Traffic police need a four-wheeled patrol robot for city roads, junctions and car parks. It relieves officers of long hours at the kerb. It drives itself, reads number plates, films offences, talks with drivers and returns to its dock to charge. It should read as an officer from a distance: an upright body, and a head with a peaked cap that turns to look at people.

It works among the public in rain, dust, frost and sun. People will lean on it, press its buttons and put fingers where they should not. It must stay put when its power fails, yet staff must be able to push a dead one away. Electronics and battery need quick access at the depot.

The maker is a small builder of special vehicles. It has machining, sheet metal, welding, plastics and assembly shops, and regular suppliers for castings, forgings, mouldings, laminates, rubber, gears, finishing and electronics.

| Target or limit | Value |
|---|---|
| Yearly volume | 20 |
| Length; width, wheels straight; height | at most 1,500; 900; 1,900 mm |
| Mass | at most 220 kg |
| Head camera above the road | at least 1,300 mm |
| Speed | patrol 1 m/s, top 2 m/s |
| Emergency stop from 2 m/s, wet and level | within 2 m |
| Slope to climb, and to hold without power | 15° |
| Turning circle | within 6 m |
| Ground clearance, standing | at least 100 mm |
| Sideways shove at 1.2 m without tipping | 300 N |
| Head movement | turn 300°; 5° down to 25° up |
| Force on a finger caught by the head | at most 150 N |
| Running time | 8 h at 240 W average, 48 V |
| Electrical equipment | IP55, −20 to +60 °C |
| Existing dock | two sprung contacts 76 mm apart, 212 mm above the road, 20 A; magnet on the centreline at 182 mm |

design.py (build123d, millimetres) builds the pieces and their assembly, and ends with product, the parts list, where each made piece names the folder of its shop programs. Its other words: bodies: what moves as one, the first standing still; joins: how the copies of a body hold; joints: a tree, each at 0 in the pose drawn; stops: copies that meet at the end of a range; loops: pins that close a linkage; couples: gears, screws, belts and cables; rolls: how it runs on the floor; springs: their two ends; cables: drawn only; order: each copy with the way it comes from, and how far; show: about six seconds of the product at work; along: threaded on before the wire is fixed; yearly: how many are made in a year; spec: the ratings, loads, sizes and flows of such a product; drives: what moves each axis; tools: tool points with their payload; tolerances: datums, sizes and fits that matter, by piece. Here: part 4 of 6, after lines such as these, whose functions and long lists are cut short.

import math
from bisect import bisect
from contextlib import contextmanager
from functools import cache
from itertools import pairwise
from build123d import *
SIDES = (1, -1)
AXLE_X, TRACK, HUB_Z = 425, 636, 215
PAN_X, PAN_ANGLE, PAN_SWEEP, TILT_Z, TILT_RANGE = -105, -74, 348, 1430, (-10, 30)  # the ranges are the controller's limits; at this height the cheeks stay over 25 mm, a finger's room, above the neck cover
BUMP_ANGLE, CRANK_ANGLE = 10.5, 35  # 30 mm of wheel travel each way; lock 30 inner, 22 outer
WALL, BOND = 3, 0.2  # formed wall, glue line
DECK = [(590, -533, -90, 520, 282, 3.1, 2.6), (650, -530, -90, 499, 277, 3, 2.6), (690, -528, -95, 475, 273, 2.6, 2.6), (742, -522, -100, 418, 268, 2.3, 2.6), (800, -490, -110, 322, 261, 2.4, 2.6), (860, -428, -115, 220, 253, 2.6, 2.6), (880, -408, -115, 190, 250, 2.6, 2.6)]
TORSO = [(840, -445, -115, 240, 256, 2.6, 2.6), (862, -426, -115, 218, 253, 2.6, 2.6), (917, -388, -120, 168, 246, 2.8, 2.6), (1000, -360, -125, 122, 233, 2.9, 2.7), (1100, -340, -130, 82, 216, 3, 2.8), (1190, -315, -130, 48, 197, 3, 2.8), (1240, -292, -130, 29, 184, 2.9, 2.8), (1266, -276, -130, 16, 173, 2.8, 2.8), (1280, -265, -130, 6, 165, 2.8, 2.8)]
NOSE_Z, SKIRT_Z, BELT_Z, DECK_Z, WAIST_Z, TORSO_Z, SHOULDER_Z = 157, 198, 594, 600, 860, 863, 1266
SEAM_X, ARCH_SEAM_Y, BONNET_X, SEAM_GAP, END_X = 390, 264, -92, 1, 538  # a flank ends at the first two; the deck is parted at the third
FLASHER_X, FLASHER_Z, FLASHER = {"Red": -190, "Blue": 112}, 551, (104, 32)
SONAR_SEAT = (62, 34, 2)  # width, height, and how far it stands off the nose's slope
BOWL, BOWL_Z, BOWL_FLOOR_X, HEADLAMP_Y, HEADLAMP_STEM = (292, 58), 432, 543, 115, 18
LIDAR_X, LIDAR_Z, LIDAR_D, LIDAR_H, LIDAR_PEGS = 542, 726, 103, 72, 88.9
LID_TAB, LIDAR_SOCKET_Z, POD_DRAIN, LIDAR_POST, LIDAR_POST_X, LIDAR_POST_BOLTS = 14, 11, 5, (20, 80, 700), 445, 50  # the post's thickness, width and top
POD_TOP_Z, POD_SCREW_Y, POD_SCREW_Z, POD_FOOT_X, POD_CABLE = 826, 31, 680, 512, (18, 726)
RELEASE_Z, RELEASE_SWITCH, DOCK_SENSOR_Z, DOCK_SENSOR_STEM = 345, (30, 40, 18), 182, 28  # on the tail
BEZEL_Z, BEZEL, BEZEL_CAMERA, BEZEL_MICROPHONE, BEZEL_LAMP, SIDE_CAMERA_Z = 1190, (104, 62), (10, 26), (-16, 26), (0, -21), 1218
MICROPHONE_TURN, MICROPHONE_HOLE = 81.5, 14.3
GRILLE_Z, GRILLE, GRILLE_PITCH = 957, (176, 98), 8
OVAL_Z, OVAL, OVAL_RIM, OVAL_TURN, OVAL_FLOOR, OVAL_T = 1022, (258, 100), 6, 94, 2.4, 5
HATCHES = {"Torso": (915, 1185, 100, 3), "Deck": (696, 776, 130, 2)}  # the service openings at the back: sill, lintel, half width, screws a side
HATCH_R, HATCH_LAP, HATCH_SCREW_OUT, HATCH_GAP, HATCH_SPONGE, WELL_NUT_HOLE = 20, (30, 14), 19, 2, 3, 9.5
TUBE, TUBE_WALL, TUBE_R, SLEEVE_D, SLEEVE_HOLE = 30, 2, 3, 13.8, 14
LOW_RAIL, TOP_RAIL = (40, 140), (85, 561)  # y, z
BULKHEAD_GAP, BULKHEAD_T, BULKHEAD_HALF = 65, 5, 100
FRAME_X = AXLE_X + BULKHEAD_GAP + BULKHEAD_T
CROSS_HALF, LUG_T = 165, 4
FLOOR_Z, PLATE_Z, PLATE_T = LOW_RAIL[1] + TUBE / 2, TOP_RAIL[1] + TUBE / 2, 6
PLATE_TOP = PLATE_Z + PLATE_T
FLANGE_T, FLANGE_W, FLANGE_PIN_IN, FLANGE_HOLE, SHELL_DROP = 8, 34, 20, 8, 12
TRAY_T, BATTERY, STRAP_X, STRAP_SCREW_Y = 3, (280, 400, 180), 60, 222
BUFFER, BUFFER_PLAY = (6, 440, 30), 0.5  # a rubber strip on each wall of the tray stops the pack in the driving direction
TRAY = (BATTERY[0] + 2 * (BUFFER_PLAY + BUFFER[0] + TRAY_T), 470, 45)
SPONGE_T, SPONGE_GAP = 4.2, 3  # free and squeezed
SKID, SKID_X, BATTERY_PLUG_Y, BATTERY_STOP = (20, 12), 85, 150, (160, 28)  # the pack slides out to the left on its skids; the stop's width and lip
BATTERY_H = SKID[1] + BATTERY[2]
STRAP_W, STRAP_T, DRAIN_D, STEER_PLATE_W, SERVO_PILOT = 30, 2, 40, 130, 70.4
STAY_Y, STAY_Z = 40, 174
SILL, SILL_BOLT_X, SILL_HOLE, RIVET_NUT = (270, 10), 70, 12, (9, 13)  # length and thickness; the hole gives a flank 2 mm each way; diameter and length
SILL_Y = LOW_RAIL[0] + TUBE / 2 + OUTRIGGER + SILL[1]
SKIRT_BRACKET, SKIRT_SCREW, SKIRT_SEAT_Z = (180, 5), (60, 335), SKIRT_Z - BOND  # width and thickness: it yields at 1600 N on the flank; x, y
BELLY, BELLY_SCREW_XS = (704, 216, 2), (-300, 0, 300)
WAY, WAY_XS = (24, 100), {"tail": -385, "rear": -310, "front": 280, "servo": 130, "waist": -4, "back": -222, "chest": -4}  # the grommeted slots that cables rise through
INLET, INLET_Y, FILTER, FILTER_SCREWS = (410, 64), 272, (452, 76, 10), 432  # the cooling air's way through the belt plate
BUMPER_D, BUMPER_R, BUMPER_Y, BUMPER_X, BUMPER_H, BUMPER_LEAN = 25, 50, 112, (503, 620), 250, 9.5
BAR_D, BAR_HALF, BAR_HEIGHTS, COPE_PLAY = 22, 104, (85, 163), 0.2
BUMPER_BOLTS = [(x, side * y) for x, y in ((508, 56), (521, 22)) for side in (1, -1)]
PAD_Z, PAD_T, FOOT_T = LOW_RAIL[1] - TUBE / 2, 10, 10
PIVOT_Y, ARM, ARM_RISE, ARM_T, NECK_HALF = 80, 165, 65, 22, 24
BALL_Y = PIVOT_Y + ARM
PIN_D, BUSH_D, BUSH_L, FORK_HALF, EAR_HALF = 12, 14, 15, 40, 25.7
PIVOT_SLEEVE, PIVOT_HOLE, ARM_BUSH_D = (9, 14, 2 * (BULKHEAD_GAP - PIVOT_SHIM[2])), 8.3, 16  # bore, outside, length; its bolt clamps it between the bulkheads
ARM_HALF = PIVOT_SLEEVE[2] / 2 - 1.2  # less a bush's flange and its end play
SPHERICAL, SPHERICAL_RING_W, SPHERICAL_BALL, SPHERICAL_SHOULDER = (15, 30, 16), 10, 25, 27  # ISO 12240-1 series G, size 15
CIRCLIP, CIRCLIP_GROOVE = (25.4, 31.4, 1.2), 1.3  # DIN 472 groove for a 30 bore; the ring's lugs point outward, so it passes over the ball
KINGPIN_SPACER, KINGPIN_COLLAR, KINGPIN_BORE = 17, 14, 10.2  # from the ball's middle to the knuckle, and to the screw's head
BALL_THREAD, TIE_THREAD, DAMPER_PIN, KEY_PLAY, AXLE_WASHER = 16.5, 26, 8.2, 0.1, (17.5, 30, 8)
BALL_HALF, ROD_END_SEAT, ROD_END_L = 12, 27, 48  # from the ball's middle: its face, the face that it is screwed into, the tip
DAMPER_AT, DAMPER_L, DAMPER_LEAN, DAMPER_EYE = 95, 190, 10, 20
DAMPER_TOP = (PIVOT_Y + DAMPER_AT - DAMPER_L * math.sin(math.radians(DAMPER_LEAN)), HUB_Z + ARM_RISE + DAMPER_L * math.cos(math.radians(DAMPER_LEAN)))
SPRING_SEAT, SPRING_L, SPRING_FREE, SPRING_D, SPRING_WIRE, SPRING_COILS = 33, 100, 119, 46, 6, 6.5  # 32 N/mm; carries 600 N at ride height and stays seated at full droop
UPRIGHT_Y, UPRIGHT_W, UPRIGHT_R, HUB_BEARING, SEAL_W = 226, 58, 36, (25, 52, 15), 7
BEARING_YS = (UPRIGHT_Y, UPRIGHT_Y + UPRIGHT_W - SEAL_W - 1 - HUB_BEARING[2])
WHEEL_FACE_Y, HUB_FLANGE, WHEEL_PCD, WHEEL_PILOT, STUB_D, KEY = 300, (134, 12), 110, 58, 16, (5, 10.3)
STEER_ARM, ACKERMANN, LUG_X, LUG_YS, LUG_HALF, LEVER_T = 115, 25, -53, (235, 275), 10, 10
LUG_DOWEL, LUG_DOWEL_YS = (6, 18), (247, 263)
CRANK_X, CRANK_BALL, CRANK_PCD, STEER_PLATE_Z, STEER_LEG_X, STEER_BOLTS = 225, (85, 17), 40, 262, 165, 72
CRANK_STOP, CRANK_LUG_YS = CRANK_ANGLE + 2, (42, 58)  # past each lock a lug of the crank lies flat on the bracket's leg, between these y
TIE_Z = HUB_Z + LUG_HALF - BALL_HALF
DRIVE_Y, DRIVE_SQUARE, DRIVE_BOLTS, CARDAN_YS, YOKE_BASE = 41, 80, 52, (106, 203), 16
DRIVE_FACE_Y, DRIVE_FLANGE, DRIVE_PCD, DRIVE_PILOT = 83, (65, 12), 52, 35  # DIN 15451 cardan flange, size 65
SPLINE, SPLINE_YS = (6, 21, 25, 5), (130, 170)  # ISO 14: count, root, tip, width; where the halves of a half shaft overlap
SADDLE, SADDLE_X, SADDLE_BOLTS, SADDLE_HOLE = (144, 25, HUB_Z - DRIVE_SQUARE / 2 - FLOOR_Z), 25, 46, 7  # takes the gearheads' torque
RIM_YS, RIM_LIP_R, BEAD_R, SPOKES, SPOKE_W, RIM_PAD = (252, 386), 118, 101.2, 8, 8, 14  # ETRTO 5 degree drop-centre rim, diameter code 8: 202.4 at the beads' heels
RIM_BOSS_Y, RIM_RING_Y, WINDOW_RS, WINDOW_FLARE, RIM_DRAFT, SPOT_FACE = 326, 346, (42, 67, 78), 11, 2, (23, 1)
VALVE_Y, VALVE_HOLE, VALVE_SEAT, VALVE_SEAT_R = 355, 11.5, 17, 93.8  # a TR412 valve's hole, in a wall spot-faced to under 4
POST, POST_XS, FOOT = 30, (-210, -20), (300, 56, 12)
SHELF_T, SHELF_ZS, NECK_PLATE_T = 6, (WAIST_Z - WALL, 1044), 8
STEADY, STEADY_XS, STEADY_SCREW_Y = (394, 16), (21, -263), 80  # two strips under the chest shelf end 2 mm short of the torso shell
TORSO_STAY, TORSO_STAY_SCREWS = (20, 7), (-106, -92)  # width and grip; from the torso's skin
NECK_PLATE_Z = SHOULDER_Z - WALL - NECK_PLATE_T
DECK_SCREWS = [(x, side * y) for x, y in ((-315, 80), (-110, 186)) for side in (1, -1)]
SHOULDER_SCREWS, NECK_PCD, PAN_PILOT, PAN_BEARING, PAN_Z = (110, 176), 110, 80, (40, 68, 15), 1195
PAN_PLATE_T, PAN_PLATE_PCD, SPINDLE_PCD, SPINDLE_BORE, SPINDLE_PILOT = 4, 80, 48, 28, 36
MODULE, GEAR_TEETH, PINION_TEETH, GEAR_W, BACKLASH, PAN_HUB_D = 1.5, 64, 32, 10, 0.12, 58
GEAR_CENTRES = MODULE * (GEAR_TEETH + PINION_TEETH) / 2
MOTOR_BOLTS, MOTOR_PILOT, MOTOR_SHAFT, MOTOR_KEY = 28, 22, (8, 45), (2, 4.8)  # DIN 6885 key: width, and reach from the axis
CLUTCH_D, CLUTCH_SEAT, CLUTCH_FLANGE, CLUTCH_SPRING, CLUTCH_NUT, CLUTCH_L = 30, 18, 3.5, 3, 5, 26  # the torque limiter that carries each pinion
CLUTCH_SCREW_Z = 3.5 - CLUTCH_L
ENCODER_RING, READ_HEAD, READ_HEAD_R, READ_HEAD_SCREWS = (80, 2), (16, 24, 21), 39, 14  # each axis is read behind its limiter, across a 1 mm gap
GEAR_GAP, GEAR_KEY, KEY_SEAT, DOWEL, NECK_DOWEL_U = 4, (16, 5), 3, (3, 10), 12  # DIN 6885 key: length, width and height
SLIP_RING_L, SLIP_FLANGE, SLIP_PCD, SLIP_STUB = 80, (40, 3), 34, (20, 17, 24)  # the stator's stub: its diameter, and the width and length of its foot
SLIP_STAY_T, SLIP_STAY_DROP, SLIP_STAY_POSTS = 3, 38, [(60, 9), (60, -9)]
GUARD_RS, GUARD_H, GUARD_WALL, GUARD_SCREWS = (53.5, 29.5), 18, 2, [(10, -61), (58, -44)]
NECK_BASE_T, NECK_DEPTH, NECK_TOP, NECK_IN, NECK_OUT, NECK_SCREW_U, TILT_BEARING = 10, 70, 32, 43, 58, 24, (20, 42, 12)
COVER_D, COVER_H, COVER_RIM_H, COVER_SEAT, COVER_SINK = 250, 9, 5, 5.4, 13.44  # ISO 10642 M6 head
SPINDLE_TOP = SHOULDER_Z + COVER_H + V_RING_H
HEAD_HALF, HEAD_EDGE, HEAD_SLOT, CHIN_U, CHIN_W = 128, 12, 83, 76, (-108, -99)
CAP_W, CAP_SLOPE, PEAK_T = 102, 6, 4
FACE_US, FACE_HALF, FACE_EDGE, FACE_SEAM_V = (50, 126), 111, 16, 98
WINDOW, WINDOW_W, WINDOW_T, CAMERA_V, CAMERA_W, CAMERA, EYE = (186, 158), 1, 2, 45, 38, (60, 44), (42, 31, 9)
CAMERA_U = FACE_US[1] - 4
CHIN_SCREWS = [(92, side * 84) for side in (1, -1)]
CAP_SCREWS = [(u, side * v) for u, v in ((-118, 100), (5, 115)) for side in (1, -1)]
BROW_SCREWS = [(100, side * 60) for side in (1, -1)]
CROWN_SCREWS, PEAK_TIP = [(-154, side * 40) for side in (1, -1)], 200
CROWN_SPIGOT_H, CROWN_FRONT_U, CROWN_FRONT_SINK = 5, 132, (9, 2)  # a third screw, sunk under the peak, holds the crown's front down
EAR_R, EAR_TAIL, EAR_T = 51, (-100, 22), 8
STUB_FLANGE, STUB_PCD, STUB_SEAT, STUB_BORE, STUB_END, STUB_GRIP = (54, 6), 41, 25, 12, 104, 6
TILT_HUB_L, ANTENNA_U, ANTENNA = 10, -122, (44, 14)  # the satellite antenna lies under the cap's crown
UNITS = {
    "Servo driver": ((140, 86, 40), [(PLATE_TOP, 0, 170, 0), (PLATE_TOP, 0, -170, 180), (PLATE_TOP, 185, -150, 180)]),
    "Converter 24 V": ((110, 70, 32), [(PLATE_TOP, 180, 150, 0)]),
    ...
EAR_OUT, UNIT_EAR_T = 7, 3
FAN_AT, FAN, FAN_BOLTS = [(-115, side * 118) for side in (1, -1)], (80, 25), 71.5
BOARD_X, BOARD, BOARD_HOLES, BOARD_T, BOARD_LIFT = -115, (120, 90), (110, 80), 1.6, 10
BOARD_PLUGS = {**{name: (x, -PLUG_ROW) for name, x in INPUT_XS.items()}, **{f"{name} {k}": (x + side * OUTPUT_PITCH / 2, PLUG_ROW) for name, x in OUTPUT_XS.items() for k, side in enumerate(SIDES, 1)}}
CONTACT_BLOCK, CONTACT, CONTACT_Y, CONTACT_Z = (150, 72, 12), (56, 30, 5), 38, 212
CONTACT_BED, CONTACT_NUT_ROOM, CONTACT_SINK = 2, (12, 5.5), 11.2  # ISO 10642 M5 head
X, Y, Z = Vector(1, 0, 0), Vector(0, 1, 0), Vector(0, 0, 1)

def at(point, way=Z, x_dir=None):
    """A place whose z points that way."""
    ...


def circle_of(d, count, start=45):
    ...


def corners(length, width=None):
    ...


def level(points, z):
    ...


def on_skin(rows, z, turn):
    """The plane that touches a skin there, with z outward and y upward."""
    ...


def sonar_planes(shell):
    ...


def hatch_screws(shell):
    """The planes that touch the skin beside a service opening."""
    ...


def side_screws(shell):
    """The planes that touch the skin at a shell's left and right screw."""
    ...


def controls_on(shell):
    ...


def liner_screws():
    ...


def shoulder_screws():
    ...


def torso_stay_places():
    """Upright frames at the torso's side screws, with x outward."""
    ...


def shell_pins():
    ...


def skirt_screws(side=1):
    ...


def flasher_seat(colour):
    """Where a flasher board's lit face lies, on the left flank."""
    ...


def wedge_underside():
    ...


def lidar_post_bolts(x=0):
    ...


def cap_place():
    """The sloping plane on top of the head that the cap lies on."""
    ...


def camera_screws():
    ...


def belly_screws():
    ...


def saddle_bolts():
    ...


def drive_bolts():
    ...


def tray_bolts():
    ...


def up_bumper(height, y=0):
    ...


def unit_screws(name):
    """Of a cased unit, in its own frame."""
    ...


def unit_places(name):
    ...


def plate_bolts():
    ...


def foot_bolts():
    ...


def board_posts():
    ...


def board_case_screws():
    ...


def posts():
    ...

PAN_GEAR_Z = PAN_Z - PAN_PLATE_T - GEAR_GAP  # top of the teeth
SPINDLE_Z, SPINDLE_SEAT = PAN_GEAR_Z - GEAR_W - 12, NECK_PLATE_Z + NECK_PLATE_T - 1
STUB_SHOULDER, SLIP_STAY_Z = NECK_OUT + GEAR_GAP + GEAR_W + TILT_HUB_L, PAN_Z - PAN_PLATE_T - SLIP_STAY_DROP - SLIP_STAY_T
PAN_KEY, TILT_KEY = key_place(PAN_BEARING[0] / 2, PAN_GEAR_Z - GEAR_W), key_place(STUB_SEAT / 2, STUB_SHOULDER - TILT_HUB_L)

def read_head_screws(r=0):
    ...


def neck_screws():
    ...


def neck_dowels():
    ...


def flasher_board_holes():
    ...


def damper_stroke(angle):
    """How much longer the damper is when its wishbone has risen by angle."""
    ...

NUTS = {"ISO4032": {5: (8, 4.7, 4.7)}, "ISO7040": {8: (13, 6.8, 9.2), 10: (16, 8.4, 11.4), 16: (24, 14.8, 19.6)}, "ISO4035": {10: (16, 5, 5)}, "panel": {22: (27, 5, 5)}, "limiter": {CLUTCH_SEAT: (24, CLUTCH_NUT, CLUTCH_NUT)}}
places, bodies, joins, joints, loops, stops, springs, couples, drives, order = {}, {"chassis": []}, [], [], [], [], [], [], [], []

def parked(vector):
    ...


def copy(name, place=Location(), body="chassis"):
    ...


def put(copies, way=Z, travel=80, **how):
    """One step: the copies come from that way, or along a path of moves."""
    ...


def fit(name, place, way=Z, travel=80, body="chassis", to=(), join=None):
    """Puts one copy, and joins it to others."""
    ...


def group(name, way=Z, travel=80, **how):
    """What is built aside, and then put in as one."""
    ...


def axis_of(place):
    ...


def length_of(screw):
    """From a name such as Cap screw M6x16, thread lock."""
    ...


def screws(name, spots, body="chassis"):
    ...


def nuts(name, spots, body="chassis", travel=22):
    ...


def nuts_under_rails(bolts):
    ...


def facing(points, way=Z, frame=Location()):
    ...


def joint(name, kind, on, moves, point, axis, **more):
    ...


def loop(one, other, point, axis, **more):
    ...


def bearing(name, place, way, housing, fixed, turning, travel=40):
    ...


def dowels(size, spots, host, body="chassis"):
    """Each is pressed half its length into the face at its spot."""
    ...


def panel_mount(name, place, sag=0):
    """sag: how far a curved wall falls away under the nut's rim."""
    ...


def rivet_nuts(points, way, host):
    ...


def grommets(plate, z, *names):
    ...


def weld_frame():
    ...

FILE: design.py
def fit_drives():
    """Returns the output of each rear drive unit with its case."""
    units = {}
    for side, name in zip(SIDES, ("left", "right")):
        pair = [copy(f"{name.title()} drive unit", Pos(-AXLE_X, side * DRIVE_Y, HUB_Z)), copy(f"{name.title()} drive output", at((-AXLE_X, 0, HUB_Z), Y * side, X), f"{name} drive")]
        units[side] = put(pair, [X * 150, Z * 60, Y * (side * 300)])
    screws("Cap screw M6x30, thread lock", facing([(SADDLE_X - AXLE_X, y, FLOOR_Z) for y in saddle_bolts()], -Z))
    screws("Cap screw M8x20, thread lock", facing([(-FRAME_X, y, z) for y, z in drive_bolts()], -X))
    crank_z, seat = HUB_Z + LUG_HALF, STEER_PLATE_Z + BULKHEAD_T
    servo = put([copy("Steering servo", Pos(CRANK_X, 0, seat)), copy("Steering output", Pos(CRANK_X, 0, crank_z + LEVER_T), "crank")], Z, 380)
    screws("Cap screw M8x30", facing([(CRANK_X + x, y, seat + 10) for x, y in corners(STEER_BOLTS)]))
    for x, y in corners(STEER_BOLTS):
        fit("Lock nut M8", at((CRANK_X + x, y, STEER_PLATE_Z), -Z), [Z * -18, Y * math.copysign(300, y)])
    crank = fit("Steering crank", Pos(CRANK_X, 0, crank_z), [Z * -8, Y * 300], body="crank")
    screws("Cap screw M6x18, thread lock", facing([(CRANK_X + x, y, crank_z) for x, y in circle_of(CRANK_PCD, 4)], -Z), "crank")
    joint("steering", "hinge", "chassis", "crank", (CRANK_X, 0, crank_z), Z, range=[-CRANK_ANGLE, CRANK_ANGLE])
    stops.extend({"joint": "steering", "at": side * CRANK_STOP, "between": [crank, "Steering bracket-1"]} for side in SIDES)
    drives.append({"joint": "steering", "by": servo, "rated": 55, "peak": 120, "speed": 36})
    return units


def fit_battery():
    top = FLOOR_Z + TRAY_T
    with group("tray", [Z * 15, Y * 520]):
        tray = fit("Battery tray", Pos(0, 0, FLOOR_Z))
        rivet_nuts(level(corners(2 * STRAP_X, 2 * STRAP_SCREW_Y), top), Z, tray)
        for end in SIDES:
            fit("Battery buffer", Rot(0, 0, 90 - 90 * end) * Pos(TRAY[0] / 2 - TRAY_T, 0, FLOOR_Z + TRAY[2] - BUFFER[2]), X * -end, 30, to=tray, join="glue")
    screws("Hex bolt M8x45", facing(level(tray_bolts(), top)))
    nuts("Lock nut M8", facing(level(tray_bolts(), PAD_Z), -Z))
    fit("Battery stop", Pos(0, 0, top) * Rot(0, 0, 90), [Z * 15, Y * -200])
    screws("Flange screw M6x16", facing([(end * STRAP_X, -STRAP_SCREW_Y, top + TRAY_T) for end in SIDES]))
    fit("Battery", Pos(0, 0, top), Y, 520)
    for end in SIDES:
        with group(f"padded strap {end}", Y, 520):
            strap = fit("Battery strap", Pos(end * STRAP_X, 0, top) * Rot(0, 0, 90))
            fit("Battery pad", Pos(end * STRAP_X, 0, top + BATTERY_H + SPONGE_GAP - SPONGE_T), -Z, 200, to=strap, join="glue")
    screws("Flange screw M6x16", facing([(end * STRAP_X, STRAP_SCREW_Y, top + STRAP_T) for end in SIDES]))


def rod_end(place, way, body, ball_body):
    """A rod end with its lock nut, screwed into a tie rod."""
    fit("Thin nut M10", place * at((0, -ROD_END_SEAT, 0), Y), way, 20, body)
    put([copy("Rod end", place, body), copy("Rod end ball", place, ball_body)], way, 50)


def ball_joint(place, wishbone_copy, arm, knuckle):
    """A spherical bearing in a front wishbone's eye; the knuckle lies toward -z."""
    inward = -axis_of(place)
    outer, ball = put([copy("Spherical bearing", place, arm), copy("Spherical bearing ball", place, knuckle)], inward, 40)
    joins.append([outer, wishbone_copy, "press"])
    fit("Circlip", place * Pos(0, 0, -SPHERICAL_RING_W / 2 - CIRCLIP[2]), inward, 30, arm, wishbone_copy, "snap")
    fit("Kingpin spacer", place * Rot(180, 0, 0), inward, 30, knuckle, ball, "press")
    fit("Kingpin collar", place, -inward, 30, knuckle, ball, "press")


def fit_corner(end, side, unit):
    corner = f"{'front' if end > 0 else 'rear'} {'left' if side > 0 else 'right'}"
    lower, upper, carrier, wheel, tube, rod = (f"{corner} {part}" for part in ("lower arm", "upper arm", "upright", "wheel", "damper", "damper rod"))
    point = lambda x, y, z: Vector(end * AXLE_X + x, side * y, z)
    out, rise, ahead, half_turn = Y * side, X * side, X * end, Rot(0, 0, 90 - 90 * side)
    axle = at(point(0, 0, HUB_Z), out, X)
    heights = {lower: HUB_Z - ARM_RISE, upper: HUB_Z + ARM_RISE}

    for arm, z in heights.items():
        lie = half_turn * Rot(0, 180 * (end > 0 and arm == lower), 0)
        with group(arm, out, 260):
            bone = fit("Front wishbone" if end > 0 else "Rear wishbone", Pos(point(0, PIVOT_Y, z)) * lie, body=arm)
            for way in SIDES:
                fit("Wishbone bush", at(point(way * ARM_HALF, PIVOT_Y, z), X * way), X * way, 30, arm, bone, "press")
            if end > 0:
                ball_joint(Pos(point(0, BALL_Y, z)) * lie, bone, arm, carrier)
            fit("Pivot sleeve", at(point(-PIVOT_SLEEVE[2] / 2, PIVOT_Y, z), X), X, 150)
        put([copy("Pivot shim", at(point(way * PIVOT_SLEEVE[2] / 2, PIVOT_Y, z), X * way)) for way in SIDES], out, 60)
        reach = BULKHEAD_GAP + BULKHEAD_T
        screws("Cap screw M8x160", [at(point(end * reach, PIVOT_Y, z), ahead)])
        nuts("Lock nut M8", [at(point(-end * reach, PIVOT_Y, z), -ahead)])
        joint(arm, "hinge", "chassis", arm, point(0, PIVOT_Y, z), rise, range=[-BUMP_ANGLE, BUMP_ANGLE])

    if end < 0:
        links = [f"{corner} {part}" for part in ("inner cross", "half shaft", "splined shaft", "outer cross")]
        drive, crosses = f"{corner.split()[1]} drive", [axle * Pos(0, 0, y) for y in CARDAN_YS]
        put([copy("Inner yoke", axle, drive), copy("Cardan cross", crosses[0], links[0]), copy("Half shaft", axle, links[1]), copy("Spline boot", axle, links[1]), copy("Splined shaft", axle, links[2]),
             copy("Cardan cross", crosses[1], links[3]), copy("Outer yoke", axle, wheel)], out, 260)
        screws("Cap screw M6x18, thread lock", facing(level(circle_of(DRIVE_PCD, 4), CARDAN_YS[0] - YOKE_BASE), Z, axle), drive)

    with group(carrier, out, 260):
        housing = fit("Knuckle" if end > 0 else "Rear upright", axle * Pos(0, 0, UPRIGHT_Y), body=carrier)
        rings = [bearing("Hub bearing", axle * Pos(0, 0, BEARING_YS[0]), -out, housing, carrier, wheel)]
        fit("Bearing spacer", axle * Pos(0, 0, BEARING_YS[0] + HUB_BEARING[2]), out, 70, wheel)
        rings.append(bearing("Hub bearing", axle * Pos(0, 0, BEARING_YS[1]), out, housing, carrier, wheel))
        fit("Hub seal", axle * Pos(0, 0, UPRIGHT_Y + UPRIGHT_W - SEAL_W), out, 20, carrier, housing, "press")
        if end > 0:
            top = HUB_Z + LUG_HALF + LEVER_T
            dowels(LUG_DOWEL, facing([point(LUG_X, y, top - LEVER_T) for y in LUG_DOWEL_YS]), housing, carrier)
            fit("Steering arm", Pos(AXLE_X, 0, top - LEVER_T) if side > 0 else Pos(AXLE_X, 0, top) * Rot(180, 0, 0), body=carrier)
            screws("Cap screw M8x25, thread lock", facing([point(LUG_X, y, top) for y in LUG_YS]), carrier)
        else:
            for z in heights.values():
                for way in SIDES:
                    fit("Pivot bush", at(point(way * EAR_HALF, BALL_Y, z), X * way), X * way, 30, carrier, housing, "press")
        fit("Hub", axle, out, 90, wheel, rings, "press")
        if end > 0:
            fit("Axle washer", axle * Pos(0, 0, seat := UPRIGHT_Y - AXLE_WASHER[2]), -out, 20, wheel)
            screws("Hex bolt M16x110", [at(point(0, seat, HUB_Z), -out)], wheel)
        nuts("Lock nut M16", [at(point(0, WHEEL_FACE_Y + 5, HUB_Z), out)], wheel, 40)

    if end > 0:
        for way, z in zip((-1, 1), heights.values()):
            screws("Cap screw M10x45, thread lock", [at(point(0, BALL_Y, z + way * KINGPIN_COLLAR), Z * way)], carrier)
        joint(carrier, "ball", lower, carrier, point(0, BALL_Y, heights[lower]), Z, range={"tilt": [-12, 12], "lean": [-12, 12], "turn": [-31, 31]})
        loop(upper, carrier, point(0, BALL_Y, heights[upper]), Z, type="ball")
        tie, inner, outer = f"{corner} tie rod", point(-STEER_ARM, CRANK_BALL[1], TIE_Z), point(-STEER_ARM, BALL_Y - ACKERMANN, TIE_Z)
        with group(tie, [Z * -6, out * 400]):
            fit("Tie rod", at(inner + out * ROD_END_SEAT, out), body=tie)
            rod_end(Pos(inner) * half_turn * Rot(0, 0, 180), -out, tie, "crank")
            rod_end(Pos(outer) * half_turn, out, tie, carrier)
        for ball, body in ((inner, "crank"), (outer, carrier)):
            screws("Cap screw M10x35, thread lock", [at(ball - Z * BALL_HALF, -Z)], body)
        joint(tie, "ball", "crank", tie, inner, Z, range={"tilt": [-12, 12], "lean": [-12, 12], "turn": [-42, 42]})
        loop(tie, carrier, outer, Z, type="ball")
        joint(wheel, "hinge", carrier, wheel, point(0, TRACK / 2, HUB_Z), Y)
    else:
        for arm, z in heights.items():
            fit("Upright screw", at(point(-FORK_HALF, BALL_Y, z), -X), -X, 120, arm)
            nuts("Lock nut M10", [at(point(FORK_HALF, BALL_Y, z), X)], arm)
        joint(carrier, "hinge", lower, carrier, point(0, BALL_Y, heights[lower]), rise, range=[-BUMP_ANGLE, BUMP_ANGLE])
        loop(upper, carrier, point(0, BALL_Y, heights[upper]), rise)
        near, far = (point(0, y, HUB_Z) for y in CARDAN_YS)
        joint(drive, "hinge", "chassis", drive, near, Y)
        joint(links[0], "hinge", drive, links[0], near, X, range=[-18, 18])
        joint(links[1], "hinge", links[0], links[1], near, Z, range=[-18, 18])
        joint(links[2], "slide", links[1], links[2], point(0, sum(SPLINE_YS) / 2, HUB_Z), out, range=[0, 2])
        joint(links[3], "hinge", links[2], links[3], far, Z, range=[-18, 18])
        joint(f"{corner} outer yoke", "hinge", links[3], wheel, far, X, range=[-18, 18])
        for y in BEARING_YS:  # the shaft turns the wheel, which runs in the upright's two bearings
            loop(carrier, wheel, point(0, y + HUB_BEARING[2] / 2, HUB_Z), Y)
        drives.append({"joint": drive, "by": unit, "rated": 55, "peak": 150, "speed": 540, "brake": True})

    eye, top = point(0, PIVOT_Y + DAMPER_AT, heights[upper]), point(0, *DAMPER_TOP)
    strut = at(eye, top - eye, X)
    along = axis_of(strut)
    with group(tube, along, 60, turn={"at": parked(eye), "axis": parked(rise), "angle": -25}):
        pair = put([copy("Damper body", strut, tube), copy("Damper rod", strut, rod)])
        spring = fit("Coil spring", strut * Pos(0, 0, SPRING_SEAT), along, 120, tube)  # it goes on compressed, from the body's end, and a slotted seat is slipped under it
    screws("Cap screw M8x60", [at(eye + ahead * NECK_HALF, ahead)], upper)
    nuts("Lock nut M8", [at(eye - ahead * NECK_HALF, -ahead)], upper)
    screws("Cap screw M8x50", [at(top + ahead * (TUBE / 2 + LUG_T), ahead)])
    nuts("Lock nut M8", [at(top - ahead * (TUBE / 2 + LUG_T), -ahead)])
    joint(tube, "hinge", "chassis", tube, top, rise, range=[-2, 2])
    joint(rod, "slide", tube, rod, eye, -along, range=[damper_stroke(BUMP_ANGLE), damper_stroke(-BUMP_ANGLE)])
    loop(upper, rod, eye, rise)
    stops.extend({"joint": upper, "at": way * BUMP_ANGLE, "between": pair} for way in SIDES)
    springs.append({"copy": spring, "from": [rod, parked(eye + along * SPRING_SEAT)], "to": [tube, parked(eye + along * (SPRING_SEAT + SPRING_L))]})
    return wheel, axle


def fit_units(z, way=None):
    for name in UNITS:
        for place in unit_places(name):
            if abs(place.position.Z - z) < 0.1:
                aside = Y * math.copysign(1, place.position.Y) if abs(place.position.Y) > 100 else X * (1 if place.position.X > -200 else -1)
                fit(name, place, way or aside, 300)
                screws("Button screw M4x8, nylon patch", facing(level(unit_screws(name), UNIT_EAR_T), Z, place))


def fit_belt_plate():
    with group("belt plate"):
        plate = fit("Belt plate", Pos(0, 0, PLATE_Z))
        fit("Lidar post", Pos(LIDAR_POST_X, 0, PLATE_TOP))
        screws("Button screw M8x20, nylon patch", facing(level(lidar_post_bolts(LIDAR_POST_X), PLATE_Z), -Z))
    grommets(plate, PLATE_TOP, "tail", "rear", "front", "servo")  # they are stopped with foam once the cables are in
    put([copy("Air filter", Pos(0, side * INLET_Y, PLATE_Z - FILTER[2])) for side in SIDES], -Z)
    screws("Button screw M4x16, nylon patch", facing(level(corners(FILTER_SCREWS, 2 * INLET_Y), PLATE_Z - FILTER[2]), -Z))
    screws("Cap screw M6x14, thread lock", facing(level(shell_pins(), PLATE_TOP)))  # their tips are the lower shells' pins
    screws("Hex bolt M8x50", facing(level(plate_bolts(), PLATE_TOP)))
    nuts_under_rails(plate_bolts())
    fit_units(PLATE_TOP, Z)
    put([copy("Board spacer", Pos(x, y, PLATE_TOP)) for x, y in board_posts()])
    fit("Controller board", Pos(BOARD_X, 0, PLATE_TOP + BOARD_LIFT))
    screws("Cap screw M3x8", facing(level(board_posts(), PLATE_TOP + BOARD_LIFT + BOARD_T)))
    case = fit("Board case", over_board := Pos(BOARD_X, 0, PLATE_TOP))
    screws("Button screw M4x8, nylon patch", facing(level(board_case_screws(), PLATE_TOP + UNIT_EAR_T)))
    for name in ("Output seal", "Input seal"):
        fit(name, over_board, Z, 20, to=case, join="press")
    for end in SIDES:
        put([copy("Shell stay", at((end * FRAME_X, side * STAY_Y, STAY_Z), X * end)) for side in SIDES], X * end)


def mesh_turn(quarter_turns):
    """Turns a pinion so that a gap meets the wheel's tooth."""
    return Rot(0, 0, 90 * quarter_turns + 180 / PINION_TEETH)


def gear_with_screw(name, place, hub, screw, way, body, travel=50):
    """hub: the radius that the set screw's tip bears on, and the hub's length."""
    gear, length = fit(name, place, way, travel, body), length_of(screw)
    screws(screw, [place * at((0, hub[0] + length, -GEAR_W - hub[1] / 2), Y)], body)
    return gear


def head_motor(name, place, turn, way, on, screw, grip):
    rotor = f"{name} motor"
    pair = put([copy("Head motor", place, on), copy("Head motor shaft", place * turn, rotor)], way, 70)
    screws(screw, facing(level(corners(MOTOR_BOLTS), -grip), -Z, place), on)
    seat, down = place * turn * Pos(0, 0, -grip - GEAR_GAP), -axis_of(place)
    with group(f"{name} limiter with its pinion", down, 60):
        fit("Limiter hub", seat, body=rotor)
        pinion = fit("Pinion", seat, down, 40, rotor)
        fit("Limiter springs", seat * at((0, 0, -GEAR_W), -Z), down, 30, rotor)
        nuts("Limiter nut", [seat * at((0, 0, -GEAR_W - CLUTCH_SPRING), -Z)], rotor)
    screws(set_screw := "Set screw M4x6, thread lock", [seat * at((0, MOTOR_SHAFT[0] / 2 - 0.5 + length_of(set_screw), CLUTCH_SCREW_Z), Y)], rotor)
    return rotor, pair, pinion


def read_head(place, screw, grip, body):
    fit("Encoder read head", place, axis_of(place), 30, body)
    screws(screw, facing(level(read_head_screws(), -grip), -Z, place), body)


def fit_torso_frame():
    foot_top = PLATE_TOP + FOOT[2]
    with group("torso frame", Z, 100):
        feet = {side: fit("Torso foot", Pos(0, side * TOP_RAIL[0], PLATE_TOP)) for side in SIDES}
        legs = [fit("Torso post", Pos(x, y, foot_top) * Rot(0, -90, 0), to=feet[math.copysign(1, y)], join="weld") for x, y in posts()]
        waist, chest = (fit(name, Pos(0, 0, z - SHELF_T), Z, 450, to=legs, join="weld") for name, z in zip(("Waist shelf", "Chest shelf"), SHELF_ZS))
        fit("Neck plate", Pos(0, 0, NECK_PLATE_Z), to=legs, join="weld")
    grommets(waist, SHELF_ZS[0], "waist", "back")
    grommets(chest, SHELF_ZS[1], "chest")
    for side in SIDES:
        put([copy("Hex bolt M8x60", at((x, y, foot_top))) for x, y in foot_bolts() if side * y > 0], [Z * 130, Y * (side * 320)])
    nuts_under_rails(foot_bolts())
    centre = Pos(PAN_X, 0, 0)
    with group("pan unit", [Z * -34, X * -300]):
        housing = fit("Pan housing", centre)
        rings = [bearing("Pan bearing", centre * Pos(0, 0, z), Z * way, housing, "chassis", "neck") for z, way in ((PAN_Z, -1), (SPINDLE_SEAT - PAN_BEARING[2], 1))]
        spindle = fit("Pan spindle", PAN, Z, 130, "neck", rings, "press")
        dowels(DOWEL, [PAN * Pos(SPINDLE_PCD / 2, 0, SPINDLE_TOP)], spindle, "neck")
        dowels(DOWEL, facing(level(circle_of(PAN_PLATE_PCD, 2, 90), PAN_Z), -Z, centre), housing)
        fit("Gear key", PAN * PAN_KEY, axis_of(PAN * PAN_KEY), 40, "neck", spindle, "press")
        with group("pan motor on its plate", -Z, 100):
            fit("Pan motor plate", centre * Pos(0, 0, PAN_Z - PAN_PLATE_T))
            rotor, pair, pinion = head_motor("pan", PAN_MOTOR, mesh_turn(2) * Rot(0, 0, -PAN_ANGLE * GEAR_TEETH / PINION_TEETH), Z, "chassis", "Button screw M4x12, nylon patch", PAN_PLATE_T)
        screws("Button screw M4x12, nylon patch", facing(level(circle_of(PAN_PLATE_PCD, 4), PAN_Z - PAN_PLATE_T), -Z, centre))
        gear = gear_with_screw("Pan gear", PAN * Pos(0, 0, PAN_GEAR_Z), (PAN_BEARING[0] / 2, 12), "Set screw M5x8, thread lock", -Z, "neck")
        fit("Pan encoder ring", PAN * Pos(0, 0, PAN_GEAR_Z - GEAR_W - ENCODER_RING[1]), -Z, 50, "neck", gear, "glue")
        put([copy("Slip ring", PAN * Pos(0, 0, SPINDLE_Z), "neck"), copy("Slip ring stator", centre * Pos(0, 0, SPINDLE_Z))], -Z, 100)
        screws("Cap screw M3x8", facing(level(circle_of(SLIP_PCD, 3, 60), SPINDLE_Z - SLIP_FLANGE[1]), -Z, PAN), "neck")
        put([copy("Stay post", place) for place in facing(level(SLIP_STAY_POSTS, PAN_Z - PAN_PLATE_T), -Z, centre)], -Z, 30)
        with group("stay with its read head", -Z, 50):
            fit("Slip ring stay", centre * Pos(0, 0, SLIP_STAY_Z))
            read_head(centre * Pos(READ_HEAD_R, 0, SLIP_STAY_Z + SLIP_STAY_T), "Button screw M4x10, nylon patch", SLIP_STAY_T, "chassis")
        screws("Button screw M4x10, nylon patch", facing(level(SLIP_STAY_POSTS, SLIP_STAY_Z), -Z, centre))
    screws("Button screw M6x16, nylon patch", facing(level(circle_of(NECK_PCD, 6, 0), NECK_PLATE_Z + NECK_PLATE_T), Z, centre))
    joint("pan", "hinge", "chassis", "neck", (PAN_X, 0, SHOULDER_Z), Z, range=[-PAN_SWEEP / 2 - PAN_ANGLE, PAN_SWEEP / 2 - PAN_ANGLE])
    joint(rotor, "hinge", "chassis", rotor, PAN_MOTOR.position, Z)
    couples.append({"follows": rotor, "drive": "pan", "ratio": -GEAR_TEETH / PINION_TEETH, "between": [pinion, gear]})
    drives.append({"joint": "pan", "by": pair, "rated": 5, "peak": 8, "speed": 60})  # its limiter is set to 4 N m, the peak at the pinion
    for z in SHELF_ZS:
        fit_units(z)
    for x, y in FAN_AT:
        fit("Fan", Pos(x, y, SHELF_ZS[0]), Y * math.copysign(1, y), 200)
        screws("Cap screw M4x30", facing([(x + u, y + v, SHELF_ZS[0] + FAN[1]) for u, v in corners(FAN_BOLTS)[::3]]))


def fit_sonar(plane, host):
    fit("Ultrasonic sensor", plane.offset(BOND).location, plane.z_dir, 30, to=host, join="glue")  # in sealant, as are the cameras and lamps; it is cut to change one


def fit_sonars(shell, label):
    for plane in sonar_planes(shell):
        fit_sonar(plane, label)


def charging_contact(side, place):
    """The current passes metal only: one nut locks the plate to its brass screw, and the lug lies between two more."""
    bed, nut = CONTACT_BLOCK[2] - CONTACT_BED, NUTS["ISO4032"][5][1]
    inside = lambda z: place * at((0, 0, z), -Z, -X)
    with group(f"charging contact {side}", axis_of(place), 40):
        fit("Contact plate", place * Pos(0, 0, bed))
        screws("Contact screw M5x30", [place * Pos(0, 0, bed + CONTACT[2])])
        nuts("Contact nut M5", [inside(bed)], travel=35)
    nuts("Contact nut M5", [inside(-WALL)])
    fit("Cable lug", inside(-WALL - nut), -axis_of(place), 20)
    nuts("Contact nut M5", [inside(-WALL - nut - 1)])


def fit_liners():
    """They stay on the frame, behind the tyres."""
    for side, hand in zip(SIDES, ("Left", "Right")):
        with group(f"{hand} liners", [Y * (side * 50), Z * -SHELL_DROP, Y * (side * 270)]):
            frame = fit("Liner frame", at((0, side * (SILL_Y + FLANGE_T / 2) + FLANGE_T / 2, 0), -Y, X))
            for end, name in zip(SIDES, ("front", "rear")):
                fit(f"{hand} {name} liner", Location(), X * end, 200, to=frame, join="glue")
        screws("Flange screw M6x16", facing([(x, side * (SILL_Y + FLANGE_T), z) for x, z in liner_screws()], Y * side))


def fit_flanks():
    """Each is offered low between the tyres, lifted onto its pins and bolted to the sill bar, with the robot on its wheels.

    An air filter lies behind each flank, and the battery slides out behind the left one.
    """
    for side, name in zip(SIDES, ("Left flank", "Right flank")):
        flip = lambda z: Location() if side > 0 else Pos(0, 0, 2 * z) * Rot(180, 0, 0)
        flange = lambda z: flip(z + FLANGE_T / 2) * Pos(0, 0, z)
        with group(name, [Z * -SHELL_DROP, Y * (side * 320)]):
            shell = fit(name, Location())
            fit("Skirt flange", flange(SKIRT_SEAT_Z), Y * -side, 150, to=shell, join="glue")
            fit("Skirt bracket", Rot(0, 0, side * 90), -Z, 30)
            screws("Flange screw M6x16", facing(level(skirt_screws(side), SKIRT_SEAT_Z + FLANGE_T)))
            fit("Flank flange", flange(PLATE_Z - FLANGE_T), Y * -side, 300, to=shell, join="glue")
            fit_sonars(name, shell)
            for colour in FLASHER_X:
                seat, frame = flasher_seat(colour) - Y * BOARD_T, flip(FLASHER_Z)
                with group(f"{name} {colour} flasher", Y * side, 40):
                    lens = fit(f"{colour} lens", frame, to=shell, join="glue")
                    fit(f"{colour} flasher board", frame * at(seat, Y), Y * -side, 30)
                    screws("Tapping screw 2.9x9.5", facing([seat + X * x for x, _ in flasher_board_holes()], -Y, frame))
                    fit("Flasher cap", frame * at(flasher_seat(colour), Y), Y * -side, 30, to=lens, join="glue")
        screws("Flange bolt M8x16", facing([(way * SILL_BOLT_X, side * (SILL_Y + SKIRT_BRACKET[1]), LOW_RAIL[1]) for way in SIDES], Y * side))


def fit_end_shells():
    """Each is offered low, lifted onto its pins and held by two screws. The bumper comes off before the nose."""
    under_plate, lift = Pos(0, 0, PLATE_Z - FLANGE_T), Z * -SHELL_DROP
    with group("nose", [lift, X * 260]):
        shell = fit("Nose shell", Location())
        fit("Nose flange", under_plate, -X, 260, to=shell, join="glue")
        for hand, plane in zip(("Left", "Right"), sonar_planes("Nose")):
            fit_sonar(plane.offset(SONAR_SEAT[2]), fit(f"{hand} sonar seat", Location(), plane.z_dir, 40, to=shell, join="glue"))
        with group("lamp bowl", X):
            fit("Lamp bowl", Location(), to=shell, join="glue")
            lamps = [(BOWL_FLOOR_X, side * HEADLAMP_Y, BOWL_Z) for side in SIDES]
            put([copy("Headlamp", place) for place in facing(lamps, X)], X)
            nuts("Lock nut M10", facing([Vector(p) - X * WALL for p in lamps], -X))
        with group("wedge", X):
            wedge = fit("Camera wedge", Location(), to=shell, join="glue")
            fit("Drop camera", wedge_underside().location, wedge_underside().z_dir, 30, to=wedge, join="glue")
    screws("Button screw M5x12, nylon patch", facing([(END_X, side * STAY_Y, STAY_Z) for side in SIDES], X))
    back = at((-END_X, 0, 0), -X, -Y)
    with group("tail", [lift, X * -260]):
        shell = fit("Tail shell", Location())
        fit("Tail flange", under_plate, X, 260, to=shell, join="glue")
        fit_sonars("Tail", shell)
        panel_mount("Brake release", back * Pos(0, RELEASE_Z))
        fit("Release switch", back * Pos(0, RELEASE_Z, -18), X, 40, to="Brake release-1", join="clamp")
        fit("Contact block", back, -X)
        fit("Dock sensor", back * Pos(0, DOCK_SENSOR_Z, CONTACT_BLOCK[2]), -X)
        nuts("Lock nut M10", [back * at((0, DOCK_SENSOR_Z, -WALL), -Z)])
        for side in SIDES:
            charging_contact(side, back * Pos(side * CONTACT_Y, CONTACT_Z))
    screws("Button screw M5x25, nylon patch", facing([(side * STAY_Y, STAY_Z, CONTACT_BLOCK[2]) for side in SIDES], Z, back))
    fit("Belly plate", Pos(0, 0, PAD_Z - BELLY[2]), -Z, 40)
    screws("Flange screw M6x16", facing(level(belly_screws(), PAD_Z - BELLY[2]), -Z))


def well_nut(plane, host):
    fit("Well nut", plane.location, plane.z_dir, 30, to=host, join="press")  # its screw swells it behind the wall


def fit_side_screws(shell):
    for plane in side_screws(shell):
        screws("Button screw M5x20, nylon patch", [plane.location])


def fit_hatch_seal(shell, label):
    fit(f"{shell} hatch seal", Location(), -X, 60, to=label, join="glue")
    for plane in hatch_screws(shell):
        well_nut(plane, label)


def fit_hatches():
    for shell in HATCHES:
        fit(f"{shell} hatch", Location(), -X, 100)
        for plane in hatch_screws(shell):
            screws("Button screw M5x20, nylon patch", [plane.offset(HATCH_GAP + WALL - 0.5).location])

def fit_bonnet():
    """With the pod's two screws and the two at its sides out, it slides forward from under the torso and lays the drivers, converters and safety relay open.

    The pod comes off alone, on the loop of the lidar's lead.
    """
    with group("bonnet", X, 750):
        bonnet = fit("Bonnet", Location())
        fit("Bonnet strip", Location(), -Z, 30, to=bonnet, join="glue")
        fit("Bonnet seal", Location(), Z, 30, to=bonnet, join="glue")
        fit("Pod backer", Location(), -X, 100, to=bonnet, join="glue")
        fit("Pod seal", Location(), X, 30, to=bonnet, join="glue")
        lead = on_skin(DECK, POD_CABLE[1], 0)
        fit("Lead grommet", lead.location, lead.z_dir, 20, to=bonnet, join="press")
        for name, place in controls_on("Bonnet").items():
            panel_mount(name, place, 0.11)
    fit_side_screws("Bonnet")
    with group("lidar pod", X, 150):
        pod = fit("Lidar pod", Location())
        fit("Lidar", Pos(LIDAR_X, 0, LIDAR_Z), Z, 120)
        fit("Tripod screw", at((LIDAR_X, 0, LIDAR_Z - 6), -Z), -Z, 40)
        fit("Pod lid", Pos(LIDAR_X, 0, POD_TOP_Z), to=pod, join="snap")
    screws("Cap screw M5x60, nylon patch", facing([(POD_FOOT_X - 8, side * POD_SCREW_Y, POD_SCREW_Z) for side in SIDES], X))


def fit_upper_shells():
    behind_wall = lambda plane: plane.offset(-WALL - HATCH_GAP)
    with group("deck", Z, 750):
        deck = fit("Deck", Location())
        for hand, plane in zip(("Left", "Right"), side_screws("Bonnet")):
            with group(f"{hand} lap", -Z, 280):
                strip = fit(f"{hand} lap strip", Location(), to=deck, join="glue")
                fit(f"{hand} lap seal", Location(), plane.z_dir + Z, 30, to=strip, join="glue")
                well_nut(behind_wall(plane), strip)
        fit("Belt strip", Location(), -Z, 30, to=deck, join="glue")
        fit_hatch_seal("Deck", deck)
        for name, place in controls_on("Deck").items():
            panel_mount(name, place, 0.46)
    screws("Flange screw M6x10", facing(level(DECK_SCREWS, WAIST_Z)))
    fit("Waist seal", Location(), Z, 450, to=deck, join="glue")
    for x in STEADY_XS:
        fit("Shell steady", Pos(x, 0, under := SHELF_ZS[1] - 2 * SHELF_T), Y, 420)
        screws("Button screw M4x12, nylon patch", facing([(x, side * STEADY_SCREW_Y, under) for side in SIDES], -Z))
    for k, (place, plane) in enumerate(zip(torso_stay_places(), side_screws("Torso")), 1):
        with group(f"torso stay {k}", Plane(place).x_dir):
            well_nut(behind_wall(plane), fit("Torso stay", place))
        screws("Button screw M4x12, nylon patch", facing([(x, 0, SHELF_ZS[1] - SHELF_T - TORSO_STAY[1] - plane.origin.Z) for x in TORSO_STAY_SCREWS], -Z, place))
    with group("torso", Z, 450):
        torso = fit("Torso", Location())
        collar, chest = on_skin(TORSO, BEZEL_Z, 0), on_skin(TORSO, GRILLE_Z, 0)
        fit_hatch_seal("Torso", torso)
        fit("Speaker membrane", Location(), chest.z_dir, to=torso, join="glue")
        fit("Grille", Location(), chest.z_dir, to=torso, join="glue")
        bezel = fit("Collar bezel", Location(), collar.z_dir, to=torso, join="glue")
        for name, where, seat in (("Body camera", BEZEL_CAMERA, 5), ("Microphone", BEZEL_MICROPHONE, 5), ("Collar lamp", BEZEL_LAMP, 3)):
            fit(name, collar.location * Pos(*where, seat), collar.z_dir, to=bezel, join="glue")
        for side, name in zip(SIDES, ("Left", "Right")):
            plane = on_skin(TORSO, SIDE_CAMERA_Z, side * 90)
            fit("Body camera", plane.offset(BOND).location, plane.z_dir, to=torso, join="glue")
            plane = on_skin(TORSO, SIDE_CAMERA_Z, side * MICROPHONE_TURN)
            fit("Microphone", plane.offset(BOND).location, plane.z_dir, to=torso, join="glue")
            out = on_skin(TORSO, OVAL_Z, side * OVAL_TURN).z_dir
            oval = fit(f"{name} oval", Location(), out, to=torso, join="glue")
            fit(f"{name} insert", Location(), out, to=oval, join="glue")
    seal = fit("Neck seal", Pos(PAN_X, 0, SHOULDER_Z), to=torso, join="glue")
    fit("Neck cover", Pos(PAN_X, 0, SHOULDER_Z), to=seal, join="glue")  # it stays on the torso when that is lifted off
    screws("Sealing screw M6x16", facing(level(shoulder_screws(), SHOULDER_Z + COVER_SEAT)))
    fit_side_screws("Torso")
    fit("V-ring", PAN * Pos(0, 0, SHOULDER_Z + COVER_H), Z, 30, "neck", "Pan spindle-1", "press")  # it is stretched over the spindle


def build_neck():
    """The tilt unit is built in the open, with each bearing's inner ring backed while its stub is pressed in."""
    left, plates = Plane(HEAD).y_dir, ("Neck motor side", "Neck side")
    base = fit("Neck base", PAN * Pos(0, 0, SPINDLE_TOP), body="neck")
    dowels(DOWEL, facing(level(neck_dowels(), SPINDLE_TOP + NECK_BASE_T), Z, PAN), base, "neck")
    for side, name in zip(SIDES, plates):
        place, axis = HEAD * at((0, side * NECK_IN, 0), Y * side, X * -side), HEAD * at((0, 0, 0), Y * side, X)
        outside = place * Pos(0, 0, NECK_OUT - NECK_IN)
        with group(f"{name} with its stub", Z, 40):
            plate = fit(name, place, body="neck")
            ring_copy = bearing("Tilt bearing", outside * Pos(0, 0, -TILT_BEARING[2]), left * side, plate, "neck", "head")
            if side < 0:
                read_head(outside * Rot(0, 0, -90) * Pos(READ_HEAD_R, 0), "Button screw M4x20, nylon patch", NECK_OUT - NECK_IN, "neck")
                with group("stub with encoder ring", -left, 40):
                    stub = fit("Tilt stub", axis, body="head", to=ring_copy, join="press")
                    fit("Tilt encoder ring", axis * Pos(0, 0, STUB_SHOULDER - ENCODER_RING[1]), left, 50, "head", stub, "glue")
                continue
            with group("stub with gear", left, 40):
                stub = fit("Tilt stub", axis, body="head", to=ring_copy, join="press")
                fit("Gear key", axis * TILT_KEY, axis_of(axis * TILT_KEY), 40, "head", stub, "press")
                gear = gear_with_screw("Tilt gear", HEAD * at((0, NECK_OUT + GEAR_GAP, 0), -Y, X), (STUB_SEAT / 2, TILT_HUB_L), "Set screw M5x8, thread lock", -left, "head")
            rotor, pair, pinion = head_motor("tilt", TILT_MOTOR, mesh_turn(2), -left, "neck", "Button screw M4x20, nylon patch", NECK_OUT - NECK_IN)
            fit("Gear guard", outside, left, 60, "neck")
            screws("Button screw M4x10, nylon patch", facing(level(GUARD_SCREWS, UNIT_EAR_T), Z, outside), "neck")
    screws("Button screw M5x20, nylon patch", facing(level(neck_screws(), SPINDLE_TOP), -Z, PAN), "neck")
    joint("tilt", "hinge", "neck", "head", HEAD.position, -left, range=list(TILT_RANGE))
    joint(rotor, "hinge", "neck", rotor, TILT_MOTOR.position, -left)
    couples.append({"follows": rotor, "drive": "tilt", "ratio": -GEAR_TEETH / PINION_TEETH, "between": [pinion, gear]})
    drives.append({"joint": "tilt", "by": pair, "rated": 3, "peak": 3, "speed": 30})  # its limiter is set to 1.5 N m, and 15 N on the peak pushes the head back


def build_head():
    forward, left, cap = Plane(HEAD).x_dir, Plane(HEAD).y_dir, HEAD * cap_place()
    shell = fit("Head shell", HEAD, -Z, 285, "head")
    for side in SIDES:
        axis = HEAD * at((0, 0, 0), Y * side, X)
        screws("Button screw M4x12, nylon patch", facing(level(circle_of(STUB_PCD, 4), STUB_END + STUB_GRIP), Z, axis), "head")
        fit("Ear lamp", axis * Pos(0, 0, HEAD_HALF), left * side, 20, "head", shell, "glue")
        with group(f"ear {side}", left * side, 30):
            ear = fit("Ear", axis * Pos(0, 0, HEAD_HALF), body="head", to=shell, join="glue")  # on mounting tape, which is peeled off to reach the stub's screws
            fit("Ear lens", axis * Pos(0, 0, HEAD_HALF + EAR_T - 4), left * -side, 20, "head", ear, "glue")
    with group("face", forward, 120):
        face = fit("Face", HEAD, body="head")
        put([copy("Head camera", HEAD * Pos(CAMERA_U, side * CAMERA_V, CAMERA_W), "head") for side in SIDES], -forward, 100)
        screws("Button screw M4x10, nylon patch", facing(level(camera_screws(), CAMERA_W - CAMERA[1] / 2 - 4), -Z, HEAD), "head")
        window = fit("Window", HEAD * at((FACE_US[1] - WINDOW_T, 0, WINDOW_W), X, Y), forward, 20, "head", face, "glue")
        for side in SIDES:
            fit("Eye pane", HEAD * at((FACE_US[1] - WINDOW_T, side * CAMERA_V, CAMERA_W), X, Y), forward, 20, "head", window, "glue")
    screws("Tapping screw 4.2x13", facing(level(CHIN_SCREWS, CHIN_W[1] + WALL), Z, HEAD), "head")
    peak = fit("Peak", cap, axis_of(cap), body="head")
    screws("Tapping screw 4.2x16", facing(level(CAP_SCREWS + BROW_SCREWS, PEAK_T), Z, cap), "head")
    fit("Satellite antenna", cap * Pos(ANTENNA_U, 0, PEAK_T), axis_of(cap), 30, "head", peak, "glue")


def fit_head():
    """The head goes on and comes off whole: with the crown off, a long key reaches the neck's four screws through the peak."""
    cap = HEAD * cap_place()
    with group("head"):
        build_neck()
        build_head()
    screws("Button screw M5x20, nylon patch", facing(level(circle_of(SPINDLE_PCD, 4), SPINDLE_TOP + NECK_BASE_T), Z, PAN), "neck")
    fit("Crown", cap * Pos(0, 0, PEAK_T), axis_of(cap), body="head")
    screws("Tapping screw 4.2x16", facing(level(CROWN_SCREWS, 0), -Z, cap), "head")
    screws("Tapping screw 4.2x16", facing([(CROWN_FRONT_U, 0, CROWN_FRONT_SINK[1])], -Z, cap), "head")


def fit_bumper():
    with group("bumper", [Z * -12, X * 200]):
        foot = fit("Bumper foot", Pos(0, 0, PAD_Z - FOOT_T))
        hoop = fit("Bumper loop", Location(), to=foot, join="weld")
        lean = Rot(0, BUMPER_LEAN, 0)
        for height in BAR_HEIGHTS:
            put(bar := copy("Bumper bar", Pos(up_bumper(height)) * lean * Rot(0, 0, 90)), X, turn={"at": parked(up_bumper(height)), "axis": parked(Plane(lean).x_dir), "angle": 28})
            joins.append([bar, hoop, "weld"])
    screws("Button screw M8x20, nylon patch", facing(level(BUMPER_BOLTS, PAD_Z - FOOT_T), -Z))


def fit_wheel(wheel, axle):
    out = axis_of(axle)
    with group(wheel + " with tyre", out, 150):
        rim = fit("Rim", axle, body=wheel)
        fit("Tyre valve", axle * at((VALVE_SEAT_R, 0, VALVE_Y), X), X, 60, wheel, rim, "press")
        tyre = fit("Tyre", axle, -out, 170, wheel, rim, "press")  # each bead drops into the well and is levered over the lip, and air seats them
    screws("Wheel bolt M10x25", facing(level(circle_of(WHEEL_PCD, 4), WHEEL_FACE_Y + RIM_PAD - SPOT_FACE[1]), Z, axle), wheel)
    fit("Hub cap", axle * Pos(0, 0, RIM_BOSS_Y), out, 90, wheel, rim, "press")
    end, side, _ = wheel.split()
    return [wheel if end == "front" else f"{side} drive", tyre]


PAN = Pos(PAN_X, 0, 0) * Rot(0, 0, PAN_ANGLE)
HEAD = PAN * Pos(0, 0, TILT_Z)
PAN_MOTOR, TILT_MOTOR = Pos(PAN_X - GEAR_CENTRES, 0, PAN_Z) * Rot(0, 0, 90), HEAD * at((-GEAR_CENTRES, NECK_IN, 0), -Y, -Z)
weld_frame()
drive_units = fit_drives()
fit_battery()
axles = [fit_corner(end, side, drive_units[side]) for end in SIDES for side in SIDES]
fit_belt_plate()
fit_torso_frame()
fit_upper_shells()
fit_head()
fit_hatches()
fit_bonnet()
fit_liners()
fit_end_shells()
fit_bumper()
wheels = [fit_wheel(*axle) for axle in axles]
fit_flanks()


# ======== Harness. Cables have two cores or more (the charging leads one each) and a keyed plug at each end.
# Plugs, the ties at each grommet, and the service loops that let a shell be lifted off are left out
RED, BLACK, ORANGE, GREY, BLUE = (f"{colour} rubber" for colour in ("red", "black", "orange", "grey", "blue"))
UNDER_Z, OVER_Z, WAIST_ZS, CHEST_ZS = 470, 705, (770, 935), (1005, 1135)
WAYS = {  # the heights at which cables turn into and out of each grommet, and their pitch side by side
    "tail": ((UNDER_Z, OVER_Z + 30), 11), "rear": ((UNDER_Z, OVER_Z), 11), "front": ((UNDER_Z, OVER_Z), 9), "servo": ((UNDER_Z + 30, OVER_Z), 10), "waist": (WAIST_ZS, 8), "back": ((WAIST_ZS[0], WAIST_ZS[1] + 25), 9), "chest": (CHEST_ZS, 8)}
runs, lanes = [], dict.fromkeys(WAYS, 0)


def up(*names):
    """The next free lane through these ways."""
    points = []
    for name in names:
        (heights, pitch), k = WAYS[name], lanes[name]
        lanes[name] += 1
        route = [(FRAME_X + 25, UNDER_Z)] * (name == "front") + [(WAY_XS[name], z) for z in heights]
        points += [Vector(x, pitch * ((k + 1) // 2) * (-1) ** k, z) for x, z in route]
    return points


def down(*names):
    return up(*names)[::-1]


def socket(point, way=Z, frame=Location(), body="chassis", stand=None):
    """Where a cable ends, and the way in which it leaves."""
    place = frame * at(point, way)
    return body, place.position, axis_of(place), stand


def on_board(name):
    return socket((*BOARD_PLUGS[name], BOARD_T), Z, places["Controller board"][0], stand=70)


def motor_plug(frame, x, body="chassis"):
    return socket((x, 33, 22), Y, frame, body)


def on_battery(x):
    return socket((x, BATTERY_PLUG_Y, BATTERY_H + 20), Z, places["Battery"][0], stand=100)


def behind(control, x=0):
    return socket((x, 0, -42), -Z, places[control][0])


def run(d, finish, start, end, *route):
    """An end is a socket or the name of a cased unit's copy; a corner is a point, or a moving body and a point."""
    runs.append((d, finish, start, end, [c if isinstance(c[0] if isinstance(c, tuple) else 0, str) else ("chassis", Vector(c)) for c in route]))


def laid(k):
    """Run k with its corners rounded."""
    d, finish, *ends, route = runs[k]
    for i, end in enumerate(ends):
        if isinstance(end, str):
            name, _, number = end.rpartition("-")
            (length, width, height), users = UNITS[name][0], [j for j, other in enumerate(runs) if end in [e for e in other[2:4] if isinstance(e, str)]]
            ends[i] = socket((length / 2 - 14, (width - 12) * ((users.index(k) + 0.5) / len(users) - 0.5), height + 8), Z, places[name][int(number) - 1], stand=20 + 4.5 * d)
    first, last = ([(body, point), (body, point + way * (stand or 5 * d))] for body, point, way, stand in ends)
    line = first + route + last[::-1]
    legs = [b - a for (_, a), (_, b) in pairwise(line)]
    wants = [0, *[4 * d * math.tan(math.radians(a.get_angle(b)) / 2) + 1 for a, b in pairwise(legs)], 0]
    share = [min(1, 0.98 * leg.length / (a + b)) for leg, (a, b) in zip(legs, pairwise(wants))]
    through = [(line[0][0], line[0][1], legs[0])]
    for (body, corner), (before, after), want, room in zip(line[1:], pairwise(legs), wants[1:], pairwise(share)):
        through += [(body, corner + leg.normalized() * (way * want * min(room)), leg) for leg, way in ((before, -1), (after, 1))]
    through.append((line[-1][0], line[-1][1], legs[-1]))
    return {"d": d, "finish": finish, "through": [[body, parked(point), parked(leg.normalized())] for body, point, leg in through]}


def wire_power():
    """All that lies behind the 60 A fuse alone, or carries the charging current, is 6 mm2 a core, in silicone."""
    across = lambda x, y: (x, y, OVER_Z)
    run(11, RED, on_battery(0), "Fuse box-1", *up("rear"))
    run(11, RED, "Fuse box-1", "Contactor-1")
    run(11, RED, "Contactor-1", "Servo driver-1")
    run(11, RED, "Servo driver-1", "Servo driver-2", across(45, -135))
    run(11, RED, "Servo driver-2", "Servo driver-3")
    for k, side in enumerate(SIDES):
        for d, finish, x in ((9, ORANGE, 187), (6, GREY, 201)):  # motor and brake; encoder
            run(d, finish, socket((x - AXLE_X, side * DRIVE_Y, HUB_Z + DRIVE_SQUARE / 2 + 14), stand=110), f"Servo driver-{k + 1}", *up("rear"), across(-270, side * 135))
        run(5, (RED, BLACK)[k], socket((0, 19, 3), Y, places["Cable lug"][1 - k], stand=60), "Charge relay-1", (-FRAME_X - 20, side * CONTACT_Y, UNDER_Z), *up("tail"), (-400, -95, OVER_Z + 30))
    run(11, RED, "Charge relay-1", "Charge diode-1")
    run(11, RED, "Charge diode-1", "Fuse box-1", (-390, -150, OVER_Z + 36))
    run(11, RED, "Servo driver-1", "Brake chopper-1")
    run(7, RED, "Brake chopper-1", "Brake resistor-1")
    for d, finish, y in ((7, ORANGE, -5), (6, GREY, 5)):
        run(d, finish, socket((-44, y, 148), -X, places["Steering servo"][0], stand=51), "Servo driver-3", *up("servo"))
    run(6, RED, "Fuse box-1", "Converter 24 V-1", across(-270, 40), across(40, 40))
    run(6, RED, "Fuse box-1", "Converter 12 V-1", across(-270, 52), across(40, 52))
    run(3, GREY, behind("Key switch"), on_battery(-14), *down("rear"))
    run(3, GREY, socket((0, 0, -DOCK_SENSOR_STEM), -Z, places["Dock sensor"][0], stand=12), on_board("Dock"), (-FRAME_X - 15, 24, RELEASE_Z - 40), (-FRAME_X - 15, 24, UNDER_Z), *up("tail"))
    run(3, GREY, on_board("Charge"), "Charge relay-1", across(-270, -28))
    for converter in ("Converter 24 V-1", "Converter 12 V-1"):
        run(6, RED, converter, "Branch fuses-1")
    run(4, RED, "Branch fuses-1", "Lidar interface-1")
    run(6, RED, "Converter 12 V-1", on_board("Supply"), across(40, -28))
    run(5, RED, "Branch fuses-1", "Main computer-1", *up("waist"))
    run(5, RED, "Main computer-1", "Image computer-1", *up("chest"))
    run(5, RED, "Branch fuses-1", "Amplifier-1", *up("waist", "chest"), (-150, 60, CHEST_ZS[1]))
    run(4, RED, "Amplifier-1", "Router-1", (-170, 50, CHEST_ZS[1] - 15))
    run(4, RED, "Router-1", "Ethernet switch-1")
